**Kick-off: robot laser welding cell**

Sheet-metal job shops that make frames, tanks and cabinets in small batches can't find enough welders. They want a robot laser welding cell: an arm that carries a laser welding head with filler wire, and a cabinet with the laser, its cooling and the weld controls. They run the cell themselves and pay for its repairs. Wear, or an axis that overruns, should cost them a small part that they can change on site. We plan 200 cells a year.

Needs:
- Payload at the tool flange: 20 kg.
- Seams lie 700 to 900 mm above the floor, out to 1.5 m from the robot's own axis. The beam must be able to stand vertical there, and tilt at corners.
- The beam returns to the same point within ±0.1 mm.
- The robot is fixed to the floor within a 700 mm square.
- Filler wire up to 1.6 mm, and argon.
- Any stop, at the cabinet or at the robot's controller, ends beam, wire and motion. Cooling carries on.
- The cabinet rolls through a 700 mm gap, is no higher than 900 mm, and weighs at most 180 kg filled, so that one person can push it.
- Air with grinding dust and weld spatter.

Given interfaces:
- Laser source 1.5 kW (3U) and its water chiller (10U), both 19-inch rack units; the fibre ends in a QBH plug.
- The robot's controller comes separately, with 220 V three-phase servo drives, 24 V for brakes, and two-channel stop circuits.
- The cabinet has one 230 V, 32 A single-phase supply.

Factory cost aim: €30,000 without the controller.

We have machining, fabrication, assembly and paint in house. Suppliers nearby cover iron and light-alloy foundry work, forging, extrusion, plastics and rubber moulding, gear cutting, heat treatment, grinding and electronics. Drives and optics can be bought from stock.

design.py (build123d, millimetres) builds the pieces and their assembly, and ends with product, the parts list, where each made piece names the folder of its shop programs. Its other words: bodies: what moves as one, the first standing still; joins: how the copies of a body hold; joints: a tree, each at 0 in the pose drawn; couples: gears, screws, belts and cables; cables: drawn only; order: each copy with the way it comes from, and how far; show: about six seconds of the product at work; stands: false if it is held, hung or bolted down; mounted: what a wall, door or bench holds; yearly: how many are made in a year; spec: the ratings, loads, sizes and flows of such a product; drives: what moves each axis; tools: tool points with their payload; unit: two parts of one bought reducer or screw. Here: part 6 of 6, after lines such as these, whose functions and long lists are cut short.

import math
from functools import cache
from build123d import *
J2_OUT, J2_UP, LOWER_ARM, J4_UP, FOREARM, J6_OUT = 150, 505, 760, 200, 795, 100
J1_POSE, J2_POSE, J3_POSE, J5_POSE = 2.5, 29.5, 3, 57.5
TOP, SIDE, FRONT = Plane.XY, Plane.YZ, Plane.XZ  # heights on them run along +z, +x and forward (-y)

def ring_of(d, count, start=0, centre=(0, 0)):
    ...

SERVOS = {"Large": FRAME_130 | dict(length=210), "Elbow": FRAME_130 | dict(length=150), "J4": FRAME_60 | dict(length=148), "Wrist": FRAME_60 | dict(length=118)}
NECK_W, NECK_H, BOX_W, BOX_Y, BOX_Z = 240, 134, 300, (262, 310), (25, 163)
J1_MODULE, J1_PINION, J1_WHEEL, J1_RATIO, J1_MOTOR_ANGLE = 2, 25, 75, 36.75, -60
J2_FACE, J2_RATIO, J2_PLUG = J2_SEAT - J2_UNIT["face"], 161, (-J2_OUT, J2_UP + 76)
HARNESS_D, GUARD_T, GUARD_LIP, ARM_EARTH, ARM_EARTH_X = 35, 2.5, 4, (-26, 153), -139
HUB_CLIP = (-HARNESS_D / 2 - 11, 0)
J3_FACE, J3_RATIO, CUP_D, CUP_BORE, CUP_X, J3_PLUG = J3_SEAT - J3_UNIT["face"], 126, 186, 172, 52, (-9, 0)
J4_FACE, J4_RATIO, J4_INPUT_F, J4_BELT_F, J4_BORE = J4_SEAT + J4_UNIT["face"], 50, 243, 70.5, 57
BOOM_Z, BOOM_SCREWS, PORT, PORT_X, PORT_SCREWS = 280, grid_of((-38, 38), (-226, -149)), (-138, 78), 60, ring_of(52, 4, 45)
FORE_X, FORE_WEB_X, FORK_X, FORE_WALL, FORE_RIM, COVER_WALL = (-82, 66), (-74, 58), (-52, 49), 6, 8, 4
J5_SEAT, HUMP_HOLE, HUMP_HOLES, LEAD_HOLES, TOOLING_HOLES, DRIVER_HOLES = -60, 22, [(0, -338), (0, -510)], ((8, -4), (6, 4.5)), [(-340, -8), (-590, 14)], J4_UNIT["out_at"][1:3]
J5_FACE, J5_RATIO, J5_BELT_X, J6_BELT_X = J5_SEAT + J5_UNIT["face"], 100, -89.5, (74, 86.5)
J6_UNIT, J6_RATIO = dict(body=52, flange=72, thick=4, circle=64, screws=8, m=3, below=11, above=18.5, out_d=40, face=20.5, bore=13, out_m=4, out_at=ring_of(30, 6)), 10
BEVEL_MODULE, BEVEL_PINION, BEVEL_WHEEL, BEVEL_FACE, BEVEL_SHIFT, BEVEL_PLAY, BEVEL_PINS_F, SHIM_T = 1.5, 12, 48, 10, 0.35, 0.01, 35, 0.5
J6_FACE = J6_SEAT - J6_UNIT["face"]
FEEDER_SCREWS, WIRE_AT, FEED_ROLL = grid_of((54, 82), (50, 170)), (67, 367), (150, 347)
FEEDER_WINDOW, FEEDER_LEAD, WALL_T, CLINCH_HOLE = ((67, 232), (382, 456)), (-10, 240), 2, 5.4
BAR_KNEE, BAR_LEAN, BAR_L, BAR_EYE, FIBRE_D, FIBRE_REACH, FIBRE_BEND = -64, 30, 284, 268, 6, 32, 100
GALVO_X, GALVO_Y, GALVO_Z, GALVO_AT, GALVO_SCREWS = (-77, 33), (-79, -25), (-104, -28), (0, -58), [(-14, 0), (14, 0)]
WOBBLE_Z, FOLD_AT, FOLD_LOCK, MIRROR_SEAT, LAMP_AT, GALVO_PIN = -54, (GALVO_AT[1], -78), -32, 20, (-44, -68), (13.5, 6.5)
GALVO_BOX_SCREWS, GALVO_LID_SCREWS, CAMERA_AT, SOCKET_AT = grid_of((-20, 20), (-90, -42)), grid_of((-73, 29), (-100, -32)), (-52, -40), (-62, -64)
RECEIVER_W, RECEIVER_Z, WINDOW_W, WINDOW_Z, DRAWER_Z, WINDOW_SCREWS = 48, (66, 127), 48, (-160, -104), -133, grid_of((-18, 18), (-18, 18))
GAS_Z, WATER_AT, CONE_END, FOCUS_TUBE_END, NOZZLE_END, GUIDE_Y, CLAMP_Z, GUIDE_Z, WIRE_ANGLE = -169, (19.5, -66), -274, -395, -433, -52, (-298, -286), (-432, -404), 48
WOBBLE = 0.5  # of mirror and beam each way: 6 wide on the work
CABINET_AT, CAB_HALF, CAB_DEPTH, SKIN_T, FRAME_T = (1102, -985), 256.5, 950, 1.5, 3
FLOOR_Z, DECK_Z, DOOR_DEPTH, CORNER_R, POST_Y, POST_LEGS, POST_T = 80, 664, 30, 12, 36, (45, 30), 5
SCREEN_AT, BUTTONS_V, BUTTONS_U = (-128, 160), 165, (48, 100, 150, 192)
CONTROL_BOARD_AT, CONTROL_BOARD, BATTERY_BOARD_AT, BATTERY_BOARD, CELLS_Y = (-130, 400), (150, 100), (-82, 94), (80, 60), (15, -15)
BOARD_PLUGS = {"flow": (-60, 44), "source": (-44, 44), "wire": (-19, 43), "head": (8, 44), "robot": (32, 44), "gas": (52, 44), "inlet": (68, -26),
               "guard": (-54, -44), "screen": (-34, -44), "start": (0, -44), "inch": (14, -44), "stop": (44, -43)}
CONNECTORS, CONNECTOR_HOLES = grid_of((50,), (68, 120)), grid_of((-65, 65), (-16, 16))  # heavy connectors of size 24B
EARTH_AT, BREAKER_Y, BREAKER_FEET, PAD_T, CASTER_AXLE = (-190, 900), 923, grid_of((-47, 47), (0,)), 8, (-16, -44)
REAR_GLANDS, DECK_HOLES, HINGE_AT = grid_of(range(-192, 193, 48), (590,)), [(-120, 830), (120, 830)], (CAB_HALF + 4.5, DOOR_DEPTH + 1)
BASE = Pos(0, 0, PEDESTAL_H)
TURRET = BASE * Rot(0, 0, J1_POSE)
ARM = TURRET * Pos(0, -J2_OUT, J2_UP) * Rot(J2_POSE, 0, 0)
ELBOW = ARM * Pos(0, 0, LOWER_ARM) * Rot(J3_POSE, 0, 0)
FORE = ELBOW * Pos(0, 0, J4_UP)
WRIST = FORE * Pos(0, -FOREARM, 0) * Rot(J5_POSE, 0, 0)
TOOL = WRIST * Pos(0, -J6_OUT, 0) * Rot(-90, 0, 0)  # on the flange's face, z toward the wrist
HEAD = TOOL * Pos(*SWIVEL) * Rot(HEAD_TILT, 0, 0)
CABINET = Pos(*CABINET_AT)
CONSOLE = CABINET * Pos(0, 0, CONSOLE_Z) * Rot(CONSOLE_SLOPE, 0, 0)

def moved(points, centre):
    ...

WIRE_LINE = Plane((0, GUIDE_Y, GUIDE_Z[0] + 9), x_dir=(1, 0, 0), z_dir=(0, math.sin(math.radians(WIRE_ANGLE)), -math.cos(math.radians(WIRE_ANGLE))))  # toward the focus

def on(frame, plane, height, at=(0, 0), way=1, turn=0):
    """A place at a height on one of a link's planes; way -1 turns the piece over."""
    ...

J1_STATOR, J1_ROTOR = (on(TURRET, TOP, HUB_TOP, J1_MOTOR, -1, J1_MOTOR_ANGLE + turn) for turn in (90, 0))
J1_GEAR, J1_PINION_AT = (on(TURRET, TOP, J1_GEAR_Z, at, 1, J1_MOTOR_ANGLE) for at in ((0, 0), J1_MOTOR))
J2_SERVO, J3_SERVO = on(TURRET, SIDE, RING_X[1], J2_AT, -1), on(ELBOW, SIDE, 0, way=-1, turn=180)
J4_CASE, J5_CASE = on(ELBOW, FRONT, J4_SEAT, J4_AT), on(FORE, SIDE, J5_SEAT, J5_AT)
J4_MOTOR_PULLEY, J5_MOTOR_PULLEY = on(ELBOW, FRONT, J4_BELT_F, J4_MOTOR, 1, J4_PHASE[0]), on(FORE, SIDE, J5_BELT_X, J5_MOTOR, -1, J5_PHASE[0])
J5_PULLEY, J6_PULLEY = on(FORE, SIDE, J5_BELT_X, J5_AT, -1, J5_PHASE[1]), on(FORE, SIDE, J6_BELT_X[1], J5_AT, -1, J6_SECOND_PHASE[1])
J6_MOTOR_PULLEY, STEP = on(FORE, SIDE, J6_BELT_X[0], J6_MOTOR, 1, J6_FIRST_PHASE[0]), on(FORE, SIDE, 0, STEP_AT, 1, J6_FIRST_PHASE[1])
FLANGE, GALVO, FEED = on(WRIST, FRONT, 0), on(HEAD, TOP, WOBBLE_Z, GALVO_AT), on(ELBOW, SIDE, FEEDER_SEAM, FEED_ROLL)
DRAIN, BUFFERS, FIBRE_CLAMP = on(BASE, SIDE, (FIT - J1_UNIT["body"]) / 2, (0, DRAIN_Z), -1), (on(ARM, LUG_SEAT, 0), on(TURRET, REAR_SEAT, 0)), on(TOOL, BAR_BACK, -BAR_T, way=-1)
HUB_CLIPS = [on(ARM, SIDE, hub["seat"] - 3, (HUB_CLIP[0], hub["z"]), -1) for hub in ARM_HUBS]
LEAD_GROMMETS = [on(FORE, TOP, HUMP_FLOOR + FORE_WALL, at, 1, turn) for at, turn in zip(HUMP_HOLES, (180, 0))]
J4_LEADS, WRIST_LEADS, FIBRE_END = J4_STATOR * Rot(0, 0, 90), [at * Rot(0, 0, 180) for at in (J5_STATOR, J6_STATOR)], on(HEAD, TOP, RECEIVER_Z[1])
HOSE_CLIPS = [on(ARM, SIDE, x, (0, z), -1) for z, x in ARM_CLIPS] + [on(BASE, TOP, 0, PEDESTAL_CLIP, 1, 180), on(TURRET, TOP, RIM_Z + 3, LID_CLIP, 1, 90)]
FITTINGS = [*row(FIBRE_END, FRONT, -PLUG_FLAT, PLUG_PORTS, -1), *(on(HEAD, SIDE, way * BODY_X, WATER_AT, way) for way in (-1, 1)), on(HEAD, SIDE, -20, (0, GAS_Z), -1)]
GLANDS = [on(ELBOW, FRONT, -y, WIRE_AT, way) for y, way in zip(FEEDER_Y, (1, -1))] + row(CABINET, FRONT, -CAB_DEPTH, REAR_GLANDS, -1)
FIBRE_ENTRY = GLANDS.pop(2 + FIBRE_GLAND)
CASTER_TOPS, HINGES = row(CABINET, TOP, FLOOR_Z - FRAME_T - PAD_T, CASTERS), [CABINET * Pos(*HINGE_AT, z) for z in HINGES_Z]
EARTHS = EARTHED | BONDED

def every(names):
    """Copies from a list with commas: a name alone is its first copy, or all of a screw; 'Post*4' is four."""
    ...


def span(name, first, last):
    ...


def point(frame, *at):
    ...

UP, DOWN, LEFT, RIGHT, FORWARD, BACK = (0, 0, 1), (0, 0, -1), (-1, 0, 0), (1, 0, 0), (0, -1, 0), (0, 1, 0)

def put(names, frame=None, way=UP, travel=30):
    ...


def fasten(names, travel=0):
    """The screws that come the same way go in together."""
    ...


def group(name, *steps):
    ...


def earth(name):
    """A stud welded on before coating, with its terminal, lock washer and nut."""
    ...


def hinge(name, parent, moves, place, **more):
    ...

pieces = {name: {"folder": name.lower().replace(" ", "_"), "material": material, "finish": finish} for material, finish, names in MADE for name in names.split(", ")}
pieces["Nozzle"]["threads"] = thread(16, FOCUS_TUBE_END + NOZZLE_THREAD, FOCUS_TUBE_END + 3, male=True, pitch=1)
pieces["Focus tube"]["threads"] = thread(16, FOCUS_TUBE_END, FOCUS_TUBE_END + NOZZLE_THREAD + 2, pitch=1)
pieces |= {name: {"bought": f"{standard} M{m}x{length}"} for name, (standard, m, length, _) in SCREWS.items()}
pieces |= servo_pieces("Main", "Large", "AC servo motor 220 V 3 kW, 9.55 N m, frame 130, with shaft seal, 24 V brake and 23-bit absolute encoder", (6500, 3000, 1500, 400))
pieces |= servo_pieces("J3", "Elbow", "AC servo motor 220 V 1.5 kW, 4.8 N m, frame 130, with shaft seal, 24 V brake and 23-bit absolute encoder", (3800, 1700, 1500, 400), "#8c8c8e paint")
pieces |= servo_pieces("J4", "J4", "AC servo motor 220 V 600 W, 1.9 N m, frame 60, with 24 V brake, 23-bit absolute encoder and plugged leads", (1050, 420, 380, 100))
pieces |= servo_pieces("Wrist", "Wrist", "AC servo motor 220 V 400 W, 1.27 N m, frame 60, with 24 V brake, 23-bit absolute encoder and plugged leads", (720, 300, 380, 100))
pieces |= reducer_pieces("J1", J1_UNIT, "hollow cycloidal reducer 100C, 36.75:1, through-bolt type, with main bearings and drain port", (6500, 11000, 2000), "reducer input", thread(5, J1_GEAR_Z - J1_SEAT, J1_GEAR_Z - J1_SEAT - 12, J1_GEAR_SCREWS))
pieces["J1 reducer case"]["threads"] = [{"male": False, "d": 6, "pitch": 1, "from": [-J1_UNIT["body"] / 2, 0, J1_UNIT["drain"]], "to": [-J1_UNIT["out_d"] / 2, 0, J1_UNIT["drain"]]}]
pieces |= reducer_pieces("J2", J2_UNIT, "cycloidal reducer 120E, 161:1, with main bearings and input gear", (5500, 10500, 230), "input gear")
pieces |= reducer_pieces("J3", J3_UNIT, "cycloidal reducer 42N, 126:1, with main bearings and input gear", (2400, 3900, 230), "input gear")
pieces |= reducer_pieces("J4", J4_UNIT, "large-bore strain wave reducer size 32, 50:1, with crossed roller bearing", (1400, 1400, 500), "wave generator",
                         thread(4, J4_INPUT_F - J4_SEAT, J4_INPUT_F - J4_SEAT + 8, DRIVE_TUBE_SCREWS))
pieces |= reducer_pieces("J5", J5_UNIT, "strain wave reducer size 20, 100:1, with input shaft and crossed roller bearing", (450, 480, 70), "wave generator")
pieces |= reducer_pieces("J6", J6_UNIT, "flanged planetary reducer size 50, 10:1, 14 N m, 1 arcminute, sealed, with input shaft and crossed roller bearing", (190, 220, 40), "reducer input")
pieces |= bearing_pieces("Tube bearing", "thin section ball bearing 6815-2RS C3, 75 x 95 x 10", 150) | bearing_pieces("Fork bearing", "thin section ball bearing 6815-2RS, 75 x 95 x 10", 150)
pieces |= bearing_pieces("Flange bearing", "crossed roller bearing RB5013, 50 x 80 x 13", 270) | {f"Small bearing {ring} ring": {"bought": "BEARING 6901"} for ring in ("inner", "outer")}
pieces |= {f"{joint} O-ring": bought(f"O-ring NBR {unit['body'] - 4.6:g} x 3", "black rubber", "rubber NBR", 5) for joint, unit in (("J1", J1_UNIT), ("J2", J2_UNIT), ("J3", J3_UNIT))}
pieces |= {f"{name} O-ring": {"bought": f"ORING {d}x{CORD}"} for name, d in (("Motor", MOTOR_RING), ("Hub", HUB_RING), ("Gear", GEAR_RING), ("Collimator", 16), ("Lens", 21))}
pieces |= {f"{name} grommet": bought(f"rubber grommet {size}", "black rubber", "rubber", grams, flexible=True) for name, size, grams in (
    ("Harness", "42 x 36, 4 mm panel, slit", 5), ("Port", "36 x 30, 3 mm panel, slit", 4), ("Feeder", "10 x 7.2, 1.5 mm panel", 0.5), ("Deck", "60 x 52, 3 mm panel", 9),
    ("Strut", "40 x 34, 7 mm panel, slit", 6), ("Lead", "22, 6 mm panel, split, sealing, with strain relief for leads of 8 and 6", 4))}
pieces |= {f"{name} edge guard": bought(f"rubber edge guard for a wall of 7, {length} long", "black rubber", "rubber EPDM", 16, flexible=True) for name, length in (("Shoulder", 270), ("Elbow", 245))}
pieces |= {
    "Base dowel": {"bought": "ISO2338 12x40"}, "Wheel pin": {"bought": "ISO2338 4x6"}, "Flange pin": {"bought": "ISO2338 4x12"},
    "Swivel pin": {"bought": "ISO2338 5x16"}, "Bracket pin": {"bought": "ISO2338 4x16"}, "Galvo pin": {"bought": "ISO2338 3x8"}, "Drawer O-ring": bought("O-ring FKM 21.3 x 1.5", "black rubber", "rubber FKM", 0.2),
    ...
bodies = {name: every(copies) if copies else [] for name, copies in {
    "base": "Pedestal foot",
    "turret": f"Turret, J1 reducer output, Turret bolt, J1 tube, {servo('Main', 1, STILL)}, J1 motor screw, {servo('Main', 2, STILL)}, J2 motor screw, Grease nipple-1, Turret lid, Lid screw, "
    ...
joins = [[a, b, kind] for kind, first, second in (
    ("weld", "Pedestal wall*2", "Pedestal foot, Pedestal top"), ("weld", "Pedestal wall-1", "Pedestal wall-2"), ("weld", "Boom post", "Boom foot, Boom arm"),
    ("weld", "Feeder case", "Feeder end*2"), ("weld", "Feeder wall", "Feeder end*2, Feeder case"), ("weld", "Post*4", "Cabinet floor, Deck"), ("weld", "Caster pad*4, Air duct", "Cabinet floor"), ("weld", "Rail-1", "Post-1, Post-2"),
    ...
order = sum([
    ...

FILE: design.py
    group("cabinet", group("deck", put("Deck"), put(span("Clinch nut", 7, 10), CABINET, LEFT, 5), put(span("Clinch nut", 11, 14), CABINET, RIGHT, 5), earth("Deck")),
          put("Cabinet floor"), put("Air duct; Post*4; Rail*2; @deck", CABINET, UP, 200), put("Caster pad*4; Caster fork*4, Caster wheel*4", CABINET, DOWN), fasten("Caster screw", 80),
          put("Chiller; Laser source", CABINET, FORWARD, 800), fasten("Chiller screw, Source screw"), put("Door catch", CABINET, FORWARD), fasten("Catch screw"),
          group("rib", put("Tray rib"), put("Contactor*2", CABINET, RIGHT), fasten("Contactor screw")), put("@rib", CABINET), fasten("Rib screw"),
          put(f"Power supply, Breaker, Chiller breaker, Supply breaker, Safety relay*2, Gas valve, Earth bar, Deck grommet*2, {span('Standoff', 5, 8)}; Control board", CABINET), fasten("Deck screw, Control board screw"),
          group("right panel", put("Side panel-1"), put("Hook*2, Gun rest", CABINET, RIGHT), earth("Side panel-1"), put("Panel pull-1", CABINET, RIGHT), fasten("Panel pull screw*2")),
          put("@right panel", CABINET, RIGHT),
          group("left panel", put("Side panel-2"), earth("Side panel-2"), put("Panel pull-2", CABINET, LEFT), fasten(span("Panel pull screw", 3, 4))), put("@left panel", CABINET, LEFT), fasten("Panel screw"),
          group("rear panel", put("Rear panel"), earth("Rear panel"), put(span("Gland", 3, len(GLANDS)) + ", Fibre gland", CABINET, BACK),
                put(span("Gland nut", 3, len(GLANDS)) + ", Fibre gland nut", CABINET, FORWARD)),
          put("@rear panel", CABINET, BACK), fasten("Rear panel screw"),
          group("hood", put("Hood"), put("Cheek-1", CABINET, RIGHT), put("Cheek-2", CABINET, LEFT), put("Fascia", CABINET, FORWARD, 40), earth("Hood"),
                put("Screen case, Screen glass; Button plate; Stop button, Key switch, Push button*2", CONSOLE, UP, 50), fasten("Screen screw"), put("Button nut*4", CONSOLE, DOWN, 45)),
          put("@hood", CABINET, UP, 80), put("Hood link*2", CABINET, RIGHT), put("Hood link-3, Hood link-4", CABINET, LEFT), fasten("Hood screw"),
          group("door", put("Door"), earth("Door"), put("Pane", CABINET, BACK), put("Handle", CABINET, FORWARD), put("Hinge leaf*2, Door leaf*2", CABINET, RIGHT), fasten("Handle screw, Door hinge screw")),
          put("@door", CABINET, FORWARD, 60), fasten("Hinge screw")),
    put("@cabinet", CABINET, FORWARD, 100),
], [])

def way(body, frame, *points):
    return [(body, (frame * Pos(*at)).position) for at in points]


def cable(d, start, trunk=(), end=(), lane=(0, 0), finish="black rubber"):
    """Along a trunk that several share, each cable keeps its lane beside the middle line."""
    def headings(spots):
        legs = [(b[1] - a[1]).normalized() for a, b in zip(spots, spots[1:])]
        return [(a + b).normalized() for a, b in zip(legs[:1] + legs, legs + legs[-1:])]

    spots, across = list(start), Vector(1, 0.1, 0)
    for (body, at), ahead in zip(trunk, headings(trunk)):
        across = (across - ahead * across.dot(ahead)).normalized()
        spots.append((body, at + across * lane[0] + ahead.cross(across) * lane[1]))
    spots += end
    return {"d": d, "finish": finish, "through": [[body, [round(v, 1) for v in at], [round(v, 3) for v in ahead]] for (body, at), ahead in zip(spots, headings(spots))]}


def in_cabinet(*points):
    return way("base", CABINET, *points)


def on_deck(*points):
    return in_cabinet(*[(x, y, DECK_Z + z) for x, y, z in points])


def through_gland(k):
    x, z = REAR_GLANDS[k]
    return in_cabinet(*[(x, CAB_DEPTH + dy, z) for dy in (-30, 0, 20, 42)])


def from_outside(k, d):
    x = REAR_GLANDS[k][0]
    return in_cabinet((x, 1150, d / 2 + 2), (x, 1060, 120), (x, 1044, 520)) + through_gland(k)[::-1]


def into_terminal(name, body="base"):
    return way(body, EARTHS[name], (0, 40, 10), (0, 22, 4))


def earth_lead(name, points, body="base"):
    return cable(4, points + into_terminal(name, body), finish=EARTH_LEAD)


def plug(body, servo_at, size, signal):
    """The last stretch to a motor's power or signal socket."""
    m = SERVOS[size]
    z = 13 - m["length"] if signal else m["cap"] + m["brake"] / 2 - m["length"]
    x = m["width"] / 2 + 1 if m["width"] < 100 else m["cap_d"] / 2 + 16 if signal else m["width"] / 2 + 14
    return way(body, servo_at, (x + 18 * (m["width"] > 100) + 6, 0, z), (x, 0, z))


def from_board(name, *points):
    x, y = moved([BOARD_PLUGS[name]], CONTROL_BOARD_AT)[0]
    return on_deck((x, y, 10), (x, y + math.copysign(30, BOARD_PLUGS[name][1]), 32), *points)


def through_clip(body, k, sense):
    return way(body, HOSE_CLIPS[k], (22, -25 * sense, 13), (22, 25 * sense, 13))


def through_hub_clip(k):
    return way("lower arm", HUB_CLIPS[k], *[(-HUB_CLIP[0], v, HARNESS_D / 2 + 2) for v in (12, -12)])


def through_floor(k, signal):
    return way("forearm", LEAD_GROMMETS[k], (LEAD_HOLES[signal][1], 0, -FORE_WALL / 2))


def into_fitting(k):
    return way("flange", FITTINGS[k], (0, 0, 28), (0, 0, 14))


POWER_IN, SIGNAL_IN = (way("base", BASE, (x, BOX_Y[1] - 10, z), (x, BOX_Y[1] - 35, z - dz)) for (x, z), dz in zip(CONNECTORS, (0, 14)))
EARTH_LEAD = "#9cb82c plastic"
TO_TURRET = (way("base", BASE, (60, 228, 68), (64, 190, 59), (61.5, 146, 57.5), (61.5, 120, 57), (84, 56, 44), (104, -24, 34), (62, -98, 30), (-14, -124, 28), (-84, -102, 26), (-102, -44, 24), (-58, -4, 23), (-16, 0, 38))
             + way("turret", TURRET, (0, 0, 78), (0, 0, 130), (0, 0, 180), (0, 0, 212)))
TO_ARM = (TO_TURRET + way("turret", TURRET, (-18, -5, 246), (-70, -16, 256), (-140, 10, 250), (-188, 72, 250), (-228, 90, 250), (-262, 90, 250), (-325, 72, 250), (-345, 0, 285), (-290, -72, 355))
          + way("lower arm", ARM, (-212, 0, -75)) + through_hub_clip(0) + way("lower arm", ARM, (-208, 0, 60), (-219, 0, 100), (-213, 0, 136)))
TO_ELBOW = TO_ARM + way("lower arm", ARM, (-190, 0, 168), (-164, 0, 226), (-172, 0, 380), (-148, 0, 520), (-142, 0, 572), (-160, 0, 610), (-179, 0, 650), (-176, 0, 700)) + through_hub_clip(1)
TO_PORT = TO_ELBOW + way("elbow", ELBOW, (-175, -6, 75), (-200, -60, 140), (-180, -130, 135), (-125, -140, 88), (-65, *PORT), (0, *PORT), (PORT_X, *PORT))
TO_J4 = TO_ELBOW + way("elbow", ELBOW, (-172, 20, 70), (-168, 75, 130), (-110, 95, 185), (-35, 55, J4_UP), (-4, -5, J4_UP)) + way("forearm", FORE, (0, -55, 0), (0, -190, 0), (0, -290, 0))
J4_WAY = way("elbow", ELBOW, (-170, 40, 100), (-90, 40, 172), (-20, 10, J4_UP)) + way("forearm", FORE, (0, -50, 0), (0, -190, 0), (0, -310, 0))
J1_LOOP = way("base", BASE, (-238, 290, 25), (-210, 480, 70), (-70, 610, 140)) + way("turret", TURRET, (135, 585, 220), (210, 420, 285), (135, 225, 311))
TO_HEAD = (way("base", Pos(), (1055, 175, 530), (1010, 280, 330), (900, 375, 110), (680, 430, 12), (250, 440, 12), (-180, 430, 12), (-420, 290, 12), (-500, 50, 30), (-450, -150, 150), (-320, -190, 330),
               (-236, -70, 438)) + through_clip("base", 2, -1) + J1_LOOP + through_clip("turret", 3, 1) + way("turret", TURRET, (-220, 100, 345), (-310, 0, 460), (-290, -120, 600))
           + through_clip("lower arm", 0, -1) + through_clip("lower arm", 1, -1) + way("lower arm", ARM, (-205, 40, 700)))
IN_WRIST = way("wrist", WRIST, (0, 78, 0), (0, 40, 0)) + way("flange", TOOL, (0, 0, 40), (0, 0, -12))
THROUGH_WRIST = TO_HEAD + J4_WAY + way("forearm", FORE, (0, -420, -8), (0, -600, 0), (0, -700, 72)) + IN_WRIST
FIBRE_GRIP = (HEAD.inverse() * FIBRE_CLAMP * Pos(FIBRE_REACH, 0, FIBRE_D / 2 + 3)).position
FIBRE_ARC = [(x, FIBRE_GRIP.Y * (1 - (1 - x / FIBRE_GRIP.X) ** 2), FIBRE_GRIP.Z - FIBRE_BEND + z) for x, z in ring_of(2 * FIBRE_BEND, 24, 90, (FIBRE_BEND, 0))[:6]]
FIBRE_LOOP = (way("elbow", ELBOW, (0, -560, 850), (10, -760, 930), (110, -990, 920))
              + way("flange", HEAD, (420, -115, 640), (435, -62, 410), (330, -38, 304), (190, FIBRE_GRIP.Y, FIBRE_GRIP.Z), FIBRE_GRIP, *FIBRE_ARC, (0, 0, RECEIVER_Z[1] + 64)))
HOSES, HOSE = ring_of(13, 5), "#8a8a8c plastic"

# Supply rails
#   220 V three-phase from the servo drives of the robot's controller, through the lower base connector, and 24 V 4 A for the six brakes. Each motor has one cable with earth
#     and brake pair: J1 and J2 15 A, 45 A peak, 1.5 mm2 and 12 across; J3 8 A, 24 A peak, 1 mm2 and 10 across; J4 to J6 3.5 A, 11 A peak, 0.5 mm2 and 8 across.
#   5 V 0.6 A and data for the six encoders: from the drives, through the upper connector; one shielded cable each. 3.6 V from the battery board keeps their turns.
#   230 V 32 A from the mains, in 4 mm2 and 12 across: the breaker, then two contactors in series for the laser source. Ahead of them the chiller (10 A, 1.5 mm2) and the power supply
#     (4 A, 0.75 mm2) have breakers of their own, so the water runs on through every stop. The earth goes to its own stud on the deck and on to the earth bar, which has a
#     lead to each unit, to the door, the hood and each panel. The arm is earthed through its power connector: each motor's cable bonds the casting that carries it, and leads of 4 mm2 go
#     to the connector plate, the base and the lower arm, and from the base to the pedestal.
#   24 V 6.5 A from the power supply to the control board, the screen and the stop relay.
#   Stop relay: each of its two channels runs through a contact of the stop button and, by the controller cable, one of the robot's emergency stop output, which opens with the
#     buttons on pendant and controller (not with the robot's stop input, so the two don't hold each other off). So every stop of the cell cuts beam, wire and arm.
#     Its contacts drop the two contactors, open both channels of the robot's safe stop, and cut the rail SAFE, which
#     feeds wire drive, galvo, camera, gas valve and guard relay. It comes back only by the key's reset, through the mirror contacts of both contactors.
#   Guard relay: takes two channels through the key switch and, by the controller cable, the cell's guard. Its contacts open both channels of the source's interlock and of
#     the robot's guard stop, and cut the rail GUARDED; the source keeps its mains. It too is reset by the key. GUARDED feeds the source's enable and gate inputs and lights
#     the emission lamps in both push buttons, on the head and at the cell's door. The source itself watches the contacts of the fibre's plug. Both channels of its interlock also
#     run through the robot's safe contacts for drives on, so the beam ends with any halt on the brakes, whatever the board does.
#   The board reads both rails, the push buttons (start, wire inching), the flow switch, the source's ready contact, the wire's tacho and the robot's call. It gives 0 to 10 V
# for the power, 5 V each way for the wobble, a bridge for the wire, and a welding signal to the robot.
#   Water cools the source, and the fibre's plug and the head in a row; argon passes the valve to the nozzle. The wire's reel and its hose to the feeder are the user's.
#   Fibre, hoses and leads have a free loop of 1400 between the clips on pedestal and turret, where J1 needs 1200. The fibre is tied into the boom, and has 1500 from there
#     to its clamp on the cable bar, where the wrist needs 1200; thence it lies still to the plug. The wire's liner arcs over the forearm into the wrist, 1250 long, with a radius of 150 or more.
#   The harness, in its sleeve, takes the twist of J1 over a coil of 750 between its clip in the base and the bush: 225 degrees a metre, in torsion cable.
cables = [
    cable(12, POWER_IN, TO_TURRET, way("turret", TURRET, (40, 22, 265), (125, 26, 330), (168, 0, 358)) + plug("turret", J1_STATOR, "Large", False), (15, 0)),
    cable(6, SIGNAL_IN, TO_TURRET, way("turret", TURRET, (15, 28, 270), (100, 8, 370), (138, -24, 395)) + plug("turret", J1_STATOR, "Large", True), (13, -11)),
    cable(12, POWER_IN, TO_TURRET, way("turret", TURRET, (-5, 25, 300), (60, 24, 430), (108, -8, 495)) + plug("turret", J2_SERVO, "Large", False), (-15, 0)),
    cable(6, SIGNAL_IN, TO_TURRET, way("turret", TURRET, (5, 10, 300), (90, -5, 440), (146, -42, 498)) + plug("turret", J2_SERVO, "Large", True), (-13, -11)),
    cable(10, POWER_IN, TO_PORT, way("elbow", ELBOW, (92, -142, 60), (106, -134, 16)) + plug("elbow", J3_SERVO, "Elbow", False)),
    cable(6, SIGNAL_IN, TO_PORT, way("elbow", ELBOW, (105, -140, 66), (135, -112, 12)) + plug("elbow", J3_SERVO, "Elbow", True), (7, 7)),
    cable(8, POWER_IN, TO_PORT, way("elbow", ELBOW, (88, -156, 88), (104, -196, 116)) + plug("elbow", J4_LEADS, "J4", False), (0, 9)),
    cable(6, SIGNAL_IN, TO_PORT, way("elbow", ELBOW, (88, -170, 80), (104, -220, 114)) + plug("elbow", J4_LEADS, "J4", True), (-7, 7)),
    cable(8, POWER_IN, TO_J4, way("forearm", FORE, (-18, -395, -10), (-9, -490, -8)) + through_floor(1, 0) + way("forearm", FORE, (-2, -504, 49)) + plug("forearm", WRIST_LEADS[0], "Wrist", False)[1:], (-4, -8.2)),
    cable(6, SIGNAL_IN, TO_J4, way("forearm", FORE, (20, -395, -10), (6, -490, -8)) + through_floor(1, 1) + way("forearm", FORE, (10, -505, 48)) + plug("forearm", WRIST_LEADS[0], "Wrist", True)[1:], (0, -14)),
    cable(8, POWER_IN, TO_J4, way("forearm", FORE, (9, -326, 4)) + through_floor(0, 0) + way("forearm", FORE, (-4, -335, 50)) + plug("forearm", WRIST_LEADS[1], "Wrist", False)[1:], (4, -8.2)),
    cable(6, SIGNAL_IN, TO_J4, way("forearm", FORE, (-8, -326, 6)) + through_floor(0, 1) + way("forearm", FORE, (-11, -332, 48), (-32, -334, 60)) + plug("forearm", WRIST_LEADS[1], "Wrist", True)[1:], (6, 13)),
    cable(3, way("base", BASE, (-60, BOX_Y[1] - 10, 94), (-52, BOX_Y[1] - 26, 98), (-10, BOX_Y[1] - 28, 112), (8, BOX_Y[1] - 10, 120))),  # battery lead
    # fibre, water, gas, and the leads of head and feeder
    cable(6, way("base", FIBRE_ENTRY, *[(0, 0, z) for z in (POST_Y + 700 - CAB_DEPTH, -30, 0, 35, 70)]), TO_HEAD,
          way("elbow", ELBOW, (-150, -70, 130), (-75, -190, 290), (-6, -232, 450), (0, -206, 600), (0, -222, 735), (0, -310, 830), (0, -420, 846)) + FIBRE_LOOP, finish=HOSE),
    *[cable(6, in_cabinet((REAR_GLANDS[k][0], POST_Y + 740, 440), (REAR_GLANDS[k][0], 850, 520)) + through_gland(k), THROUGH_WRIST, end, lane, HOSE) for k, lane, end in (
        (4, HOSES[0], way("flange", TOOL, (-12, 28, -66), (-48, 40, -76)) + way("flange", HEAD, (0, 76, 10), (-26, 74, 110), (-12, 62, 160)) + into_fitting(0)),
        (5, HOSES[1], way("flange", TOOL, (-4, 8, -56), (-20, 16, -81)) + into_fitting(3)))],
    cable(6, into_fitting(1)[::-1] + way("flange", HEAD, (-18, 66, 184), (-52, 64, 130), (-72, 42, 30), (-78, 24, -42)) + into_fitting(2), finish=HOSE),
    cable(6, on_deck((120, 665, 25), (116, 780, 26), (112, 832, -2), (100, 875, -60)) + through_gland(6), THROUGH_WRIST,
          way("flange", TOOL, (-8, 20, -80)) + way("flange", HEAD, (40, 60, -140), (-40, 50, GAS_Z), (-68, 16, GAS_Z)) + into_fitting(4), HOSES[2], HOSE),
    cable(7, from_board("head", (-122, 640, 24), (-120, 790, 26), (-118, 832, -2), (-100, 875, -60)) + through_gland(2), THROUGH_WRIST,
          way("flange", TOOL, (-14, 30, -84), (-50, 40, -88)) + way("flange", HEAD, (-10, 50, -20), (-66, 4, 46), (-66, -52, 46), (*SOCKET_AT, GALVO_Z[1] + 38)), HOSES[3]),
    *[cable(3, way("flange", HEAD, *points)) for points in (  # from the head's socket to galvo, camera and lamp
        [(SOCKET_AT[0] + 5, SOCKET_AT[1], -8), (-35, -62, -6), (GALVO_AT[0] - MIRROR_SEAT / 2, GALVO_AT[1], -8)],
        [(SOCKET_AT[0], SOCKET_AT[1] + 6, -20), (-70, -50, -18), (-72, -41, -8), (CAMERA_AT[0] - 11, CAMERA_AT[1], -2)],
        [(*SOCKET_AT, GALVO_Z[1] - 6), (-60, -65, -42), (-53, -66, -45), (-46, -67, -42), (*LAMP_AT, GALVO_Z[1] - 7)])],
    cable(7, from_board("wire", (-140, 640, 22), (-130, 790, 26), (-126, 838, -2), (-140, 878, -60)) + through_gland(1),
          TO_HEAD, way("elbow", ELBOW, (-110, 170, 150), (-20, 238, 235), *[(*FEEDER_LEAD, z) for z in (280, 296, 306, 318)], (-10, 222, 342), (-10, FEED_ROLL[0] + 30, FEED_ROLL[1])), HOSES[4]),
    cable(6, way("elbow", ELBOW, (WIRE_AT[0], 104, WIRE_AT[1]), (WIRE_AT[0], 15, WIRE_AT[1]), (WIRE_AT[0], -105, 420), (64, -190, 570), (56, -310, 715), (42, -490, 745))  # wire liner
          + way("wrist", WRIST, (26, 490, 72), (8, 280, 30)), IN_WRIST, way("flange", TOOL, (-4, -12, -110), (-32, -45, -215), (-74, -42, -320), (-104, 25, -392))
          + way("flange", HEAD * WIRE_LINE.location, (0, 0, -40)), finish=HOSE),
    # mains, the controller's cable with its branches to guard relay and board, and argon
    cable(12, from_outside(0, 12) + on_deck((-165, 862, -66), (-138, 832, -32), (-131, 832, 4), (-112, 866, 34), (-80, 912, 22), (-41, BREAKER_Y, 18))),
    cable(11, from_outside(7, 11) + on_deck((135, 872, -58), (120, 826, -2), (106, 770, 26), (76, 660, 18), (56, 520, 16), (44, 440, 16), (24, 340, 14), (20, 272, 12))),
    cable(5, on_deck((24, 340, 14), (44, 298, 12), (54, 230, 12), (70, 170, 8), (88, 130, 12), (76, 106, 22), (56, 116, 28), (53, 146, 34), (BUTTONS_U[0] + 6, 168.6, 51.4))),  # the robot's stop contacts, in series with the button's
    cable(5, on_deck((24, 340, 14), (-10, 322, 8), (-100, 316, 8), (-170, 306, 8), (-196, 292, 10), (-198, 272, 12))),  # its contacts for drives on, in series with the interlock
    cable(5, on_deck((24, 340, 14), (0, 306, 10), (-90, 300, 8), (-122, 292, 10), (-128, 272, 12))), cable(5, from_board("robot", (-66, 484, 36), (-10, 468, 34), (14, 410, 26), (24, 340, 14))),
    cable(6, from_outside(8, 6) + on_deck((160, 872, -60), (132, 830, -2), (140, 780, 26), (165, 680, 22), (160, 645, 22), (135, 640, 22))),
    # earth
    earth_lead("Deck", on_deck((-41, BREAKER_Y + 10, 10), (-100, 920, 10))), earth_lead("Deck", on_deck((-194, 720, 8), (-165, 770, 10), (-150, 870, 12), (-130, 892, 14))),
    earth_lead("Side panel-1", on_deck((-194, 712, 8), (-150, 762, 20), (-120, 810, 4), (-90, 812, -30), (100, 806, -50), (225, 830, -112))),
    earth_lead("Side panel-2", on_deck((-194, 704, 8), (-156, 770, 24), (-132, 816, 2), (-165, 815, -40), (-215, 830, -10))),
    earth_lead("Rear panel", on_deck((-206, 720, 8), (-232, 790, 12), (-240, 900, 30))), earth_lead("Hood", on_deck((-200, 700, 14), (-200, 712, 30), (-200, 735, 42))),
    earth_lead("Door", on_deck((-194, 665, 8), (-150, 700, 6), (-90, 714, 8), (60, 714, 8), (150, 700, 6), (205, 640, 8), (215, 90, 10), (222, 40, 18), (226, 18, 14)), "door"),
    earth_lead("Connector plate", way("base", BASE, (92, BOX_Y[1] - 10, 68), (94, BOX_Y[1] - 32, 62))),
    cable(4, way("base", EARTHS["Connector plate"], (0, 22, 4), (0, 36, 9)) + way("base", EARTHS["Base"], (0, 42, 9), (0, 22, 4)), finish=EARTH_LEAD),
    earth_lead("Pedestal wall-2", into_terminal("Base foot")[::-1] + way("base", BASE, (182, 259, 16), (176, 254, -22))),
    cable(4, POWER_IN, TO_ARM, way("lower arm", ARM, (-196, 20, 160), (-166, 26, 156)) + into_terminal("Lower arm", "lower arm"), (-6, 13), EARTH_LEAD),
    *[cable(d, on_deck(*points)) for d, points in (
        (12, [(41, BREAKER_Y + 8, 24), (88, 912, 28), (96, 862, 40), (60, 790, 46), (30, 730, 44), (24, 694, 38)]),  # breaker to the first contactor
        (12, [(24, 616, 28), (24, 589, 28)]),  # on to the second
        (12, [(22, 511, 18), (8, 478, 14), (-36, 464, 12), (-82, 482, 12), (-100, 540, 14), (-98, 765, 30), (-108, 822, 4), (-113, 808, -50), (-120, POST_Y + 700, -70)]),  # and to the laser source
        (12, [(-8, 694, 24), (-12, 729, 22)]), (8, [(-54, 811, 22), (-72, 844, 26), (-102, 846, 14), (-112, 844, -20), (-110, 850, -150), (-110, POST_Y + 740, -210)]),  # chiller's breaker
        (12, [(41, BREAKER_Y - 10, 12), (76, 892, 12), (76, 850, 14), (66, 811, 16)]), (6, [(62, 729, 20), (62, 690, 36), (78, 560, 34), (100, 505, 18), (104, 479.5, 15)]),  # power supply's breaker
        (5, [(61.5, 380, 15), (0, 376, 30), (-40, 374, 26), (-62, 374, 10)]),  # 24 V to the board
        (5, [(-42, 272, 12), (-40, 320, 34), (-16, 460, 44), (-10, 511, 42)]),  # stop relay to each contactor's coil and mirror contact
        (5, [(-30, 272, 12), (-26, 320, 34), (40, 480, 44), (58, 590, 42), (56, 622, 42), (40, 636, 42)]),
        (5, [(-206, 272, 12), (-222, 320, 14), (-222, 560, 16), (-160, 700, 32), (-124, 790, 30), (-116, 818, -2), (-95, 795, -45), (-80, POST_Y + 700, -50)]),  # guard relay to the source's interlock
        (5, [(20, 158, 12), (26, 132, 12), (48, 128, 16), (52, 152, 28), (BUTTONS_U[0], 168.6, 51.4)]),  # stop button to stop relay
        *[(5, [(x, 158, 12), (x + 14, 128 - k, 12), (70, 122 - k, 16), (98, 144, 28), (BUTTONS_U[1], 168.6, 51.4)]) for x, k in ((0, 0), (-140, 8))])],  # key switch to both relays
    cable(6, from_board("stop", (-72, 298, 24), (-54, 272, 12))), cable(4, from_board("guard", (-184, 296, 22), (-184, 272, 12))),
    cable(3, from_board("flow", (-160, 640, 30), (-126, 785, 38), (-120, 826, -2), (-125, 850, -150), (-140, POST_Y + 740, -210))),
    cable(6, from_board("source", (-150, 640, 20), (-122, 780, 20), (-120, 818, -2), (-85, 795, -55), (-60, POST_Y + 700, -60))),
    cable(3, from_board("gas", (-50, 484, 48), (40, 492, 52), (100, 560, 42), (120, 595, 30), (120, 615, 30))), cable(6, from_board("screen", (-140, 250, 42), (-128, 190, 62.8))),
    *[cable(4, from_board(name, (-40, 300 - k, 44), (u - 50, 230, 28), (u, 186, 30), (u, 168.6, 51.4))) for name, k, u in zip(("start", "inch"), (8, 0), BUTTONS_U[2:])],
    *[cable(10, in_cabinet((x, POST_Y + 740, 440), (x, 830, 470), (x, 815, 550), (x, POST_Y + 700, 570)), finish="#2f6fc0 plastic") for x in (120, 160)],  # cooling water of the source
]

product = {
    "name": "Robot laser welding cell",
    "yearly": 200,
    "pieces": pieces,
    "bodies": bodies,
    "joins": joins,
    "joints": [  # the controller's ranges; hard stops lie just outside them, at J1 on both sides 169, J2 -91 and 131, and J3 -152 and 82 from upright and level
        hinge("J1", "base", "turret", BASE, range=[-168 - J1_POSE, 168 - J1_POSE]),
        hinge("J2", "turret", "lower arm", on(ARM, SIDE, 0), range=[-90 - J2_POSE, 130 - J2_POSE]),
        hinge("J3", "lower arm", "elbow", on(ELBOW, SIDE, 0), range=[-150 - J3_POSE, 80 - J3_POSE]),
        hinge("J4", "elbow", "forearm", J4_CASE, range=[-190, 190]),
        hinge("J5", "forearm", "wrist", on(WRIST, SIDE, 0), range=[-120 - J5_POSE, 120 - J5_POSE]),
        hinge("J6", "wrist", "flange", FLANGE, range=[-220, 220]),
        hinge("J1 input", "turret", "J1 input", J1_GEAR), hinge("J1 rotor", "turret", "J1 rotor", J1_PINION_AT),
        hinge("J2 rotor", "turret", "J2 rotor", J2_SERVO), hinge("J3 rotor", "elbow", "J3 rotor", J3_SERVO),
        hinge("J4 input", "elbow", "J4 input", J4_CASE), hinge("J4 rotor", "elbow", "J4 rotor", J4_MOTOR_PULLEY),
        hinge("J5 input", "forearm", "J5 input", J5_PULLEY), hinge("J5 rotor", "forearm", "J5 rotor", J5_MOTOR_PULLEY),
        hinge("J6 pinion", "wrist", "J6 pinion", on(WRIST, SIDE, J6_FACE)), hinge("J6 input", "wrist", "J6 input", on(WRIST, SIDE, J6_BELT_X[1])),
        hinge("J6 step", "forearm", "J6 step", on(STEP, TOP, J6_BELT_X[0])),
        hinge("J6 rotor", "forearm", "J6 rotor", J6_MOTOR_PULLEY),
        hinge("wire feed", "elbow", "feed roll", FEED), hinge("wobble", "flange", "galvo", GALVO, range=[-WOBBLE, WOBBLE]),
        hinge("door", "base", "door", HINGES[0], range=[0, 180], holds_by="hand"),  # open it swings free; shut, the magnetic catch holds it
    ],
    "couples": [
        {"follows": "J1 input", "drive": "J1", "ratio": J1_RATIO - 1, "between": every("J1 reducer input, J1 reducer output"), "unit": True},  # the motor rides on the output
        {"follows": "J1 rotor", "drive": "J1 input", "ratio": -J1_WHEEL / J1_PINION, "between": every("Pinion, Centre gear")},
        {"follows": "J2 rotor", "drive": "J2", "ratio": -J2_RATIO, "between": every("J2 input gear, J2 reducer output"), "unit": True},
        {"follows": "J3 rotor", "drive": "J3", "ratio": J3_RATIO, "between": every("J3 input gear, J3 reducer output"), "unit": True},
        {"follows": "J4 input", "drive": "J4", "ratio": -J4_RATIO, "between": every("J4 wave generator, J4 reducer output"), "unit": True},
        {"follows": "J4 rotor", "drive": "J4 input", "between": every("Pulley 24-1, J4 pulley"), "belt": "J4 belt-1"},
        {"follows": "J5 input", "drive": "J5", "ratio": J5_RATIO, "between": every("J5 wave generator, J5 reducer output"), "unit": True},
        {"follows": "J5 rotor", "drive": "J5 input", "between": every("Pulley 24-2, J5 pulley"), "belt": "J5 belt-1"},
        {"follows": "J6 pinion", "drive": "J6", "ratio": -BEVEL_WHEEL / BEVEL_PINION, "between": every("Bevel pinion, Bevel wheel")},
        {"follows": "J6 input", "drive": "J6 pinion", "ratio": J6_RATIO, "between": every("J6 reducer input, J6 reducer output"), "unit": True},
        {"follows": "J6 step", "drive": "J6 input", "between": every("Step pulley, J6 pulley"), "belt": "J6 second belt-1"},  # J5 turns it too, which the controller allows for
        {"follows": "J6 rotor", "drive": "J6 step", "between": every("Pulley 32, Step pulley"), "belt": "J6 first belt-1"},
    ],

    "drives": [
        {"joint": "J1", "by": every("Main servo stator-1, Main servo rotor-1"), "rated": 815, "peak": 2400, "speed": 172, "brake": True},
        {"joint": "J2", "by": every("Main servo stator-2, Main servo rotor-2"), "rated": 1200, "peak": 2900, "speed": 139, "brake": True},
        {"joint": "J3", "by": every("J3 servo stator, J3 servo rotor"), "rated": 412, "peak": 1030, "speed": 210, "brake": True},
        {"joint": "J4", "by": every("J4 servo stator, J4 servo rotor"), "rated": 76, "peak": 216, "speed": 294, "brake": True},
        {"joint": "J5", "by": every("Wrist servo stator-1, Wrist servo rotor-1"), "rated": 52, "peak": 107, "speed": 294, "brake": True},
        {"joint": "J6", "by": every("Wrist servo stator-2, Wrist servo rotor-2"), "rated": 24, "peak": 48, "speed": 600, "brake": True, "with": "J5"},  # what the bevel teeth bear; the motor would give 53
        {"joint": "wire feed", "by": every("Wire drive, Feed roll"), "rated": 4, "peak": 8, "speed": 290, "brake": False},
        {"joint": "wobble", "by": every("Galvo case, Galvo mirror"), "rated": 0.02, "peak": 0.08, "speed": 2400, "brake": False},
    ],
    "tools": [{"on": "Tool flange-1", "at": point(TOOL, 0, 0, 0), "payload_kg": 20}],
    "cables": cables,
    "order": order,
    "show": [
        {"move": {"J1": -30, "J2": 14, "J3": 6, "J4": 15, "J5": -12, "J6": -25}, "seconds": 1.5},
        {"light": True, "seconds": 0.3},
        {"move": {"J1": 12, "J2": 18, "J3": -2, "J4": -15, "J5": -6, "J6": 20, "wire feed": 720, "wobble": WOBBLE}, "seconds": 2.5, "steady": True},
        {"light": False, "seconds": 0.2},
        {"move": {"J1": 0, "J2": 0, "J3": 0, "J4": 0, "J5": 0, "J6": 0, "wobble": -WOBBLE}, "seconds": 1.5},
    ],
    "stands": False,  # the pedestal is anchored to the floor by four M20; the cabinet stands by itself
    "mounted": ["Pedestal foot-1"],
    # Of argon and water only the passages in the head are listed; hoses lead to them from the valve and the chiller
    "spec": {"grams": 540000, "volts": 230, "watts": 6600, "flows": [
        {"of": "argon", "bar": 1, "in": point(HEAD, -30, 0, GAS_Z), "out": point(HEAD, 0, 0, NOZZLE_END + 2), "bore": 2},
        *[{"of": "water", "bar": 4, "in": point(FITTINGS[k], 0, 0, 9), "out": point(FITTINGS[k + 1], 0, 0, 9), "bore": 2} for k in (0, 2)]]},
}
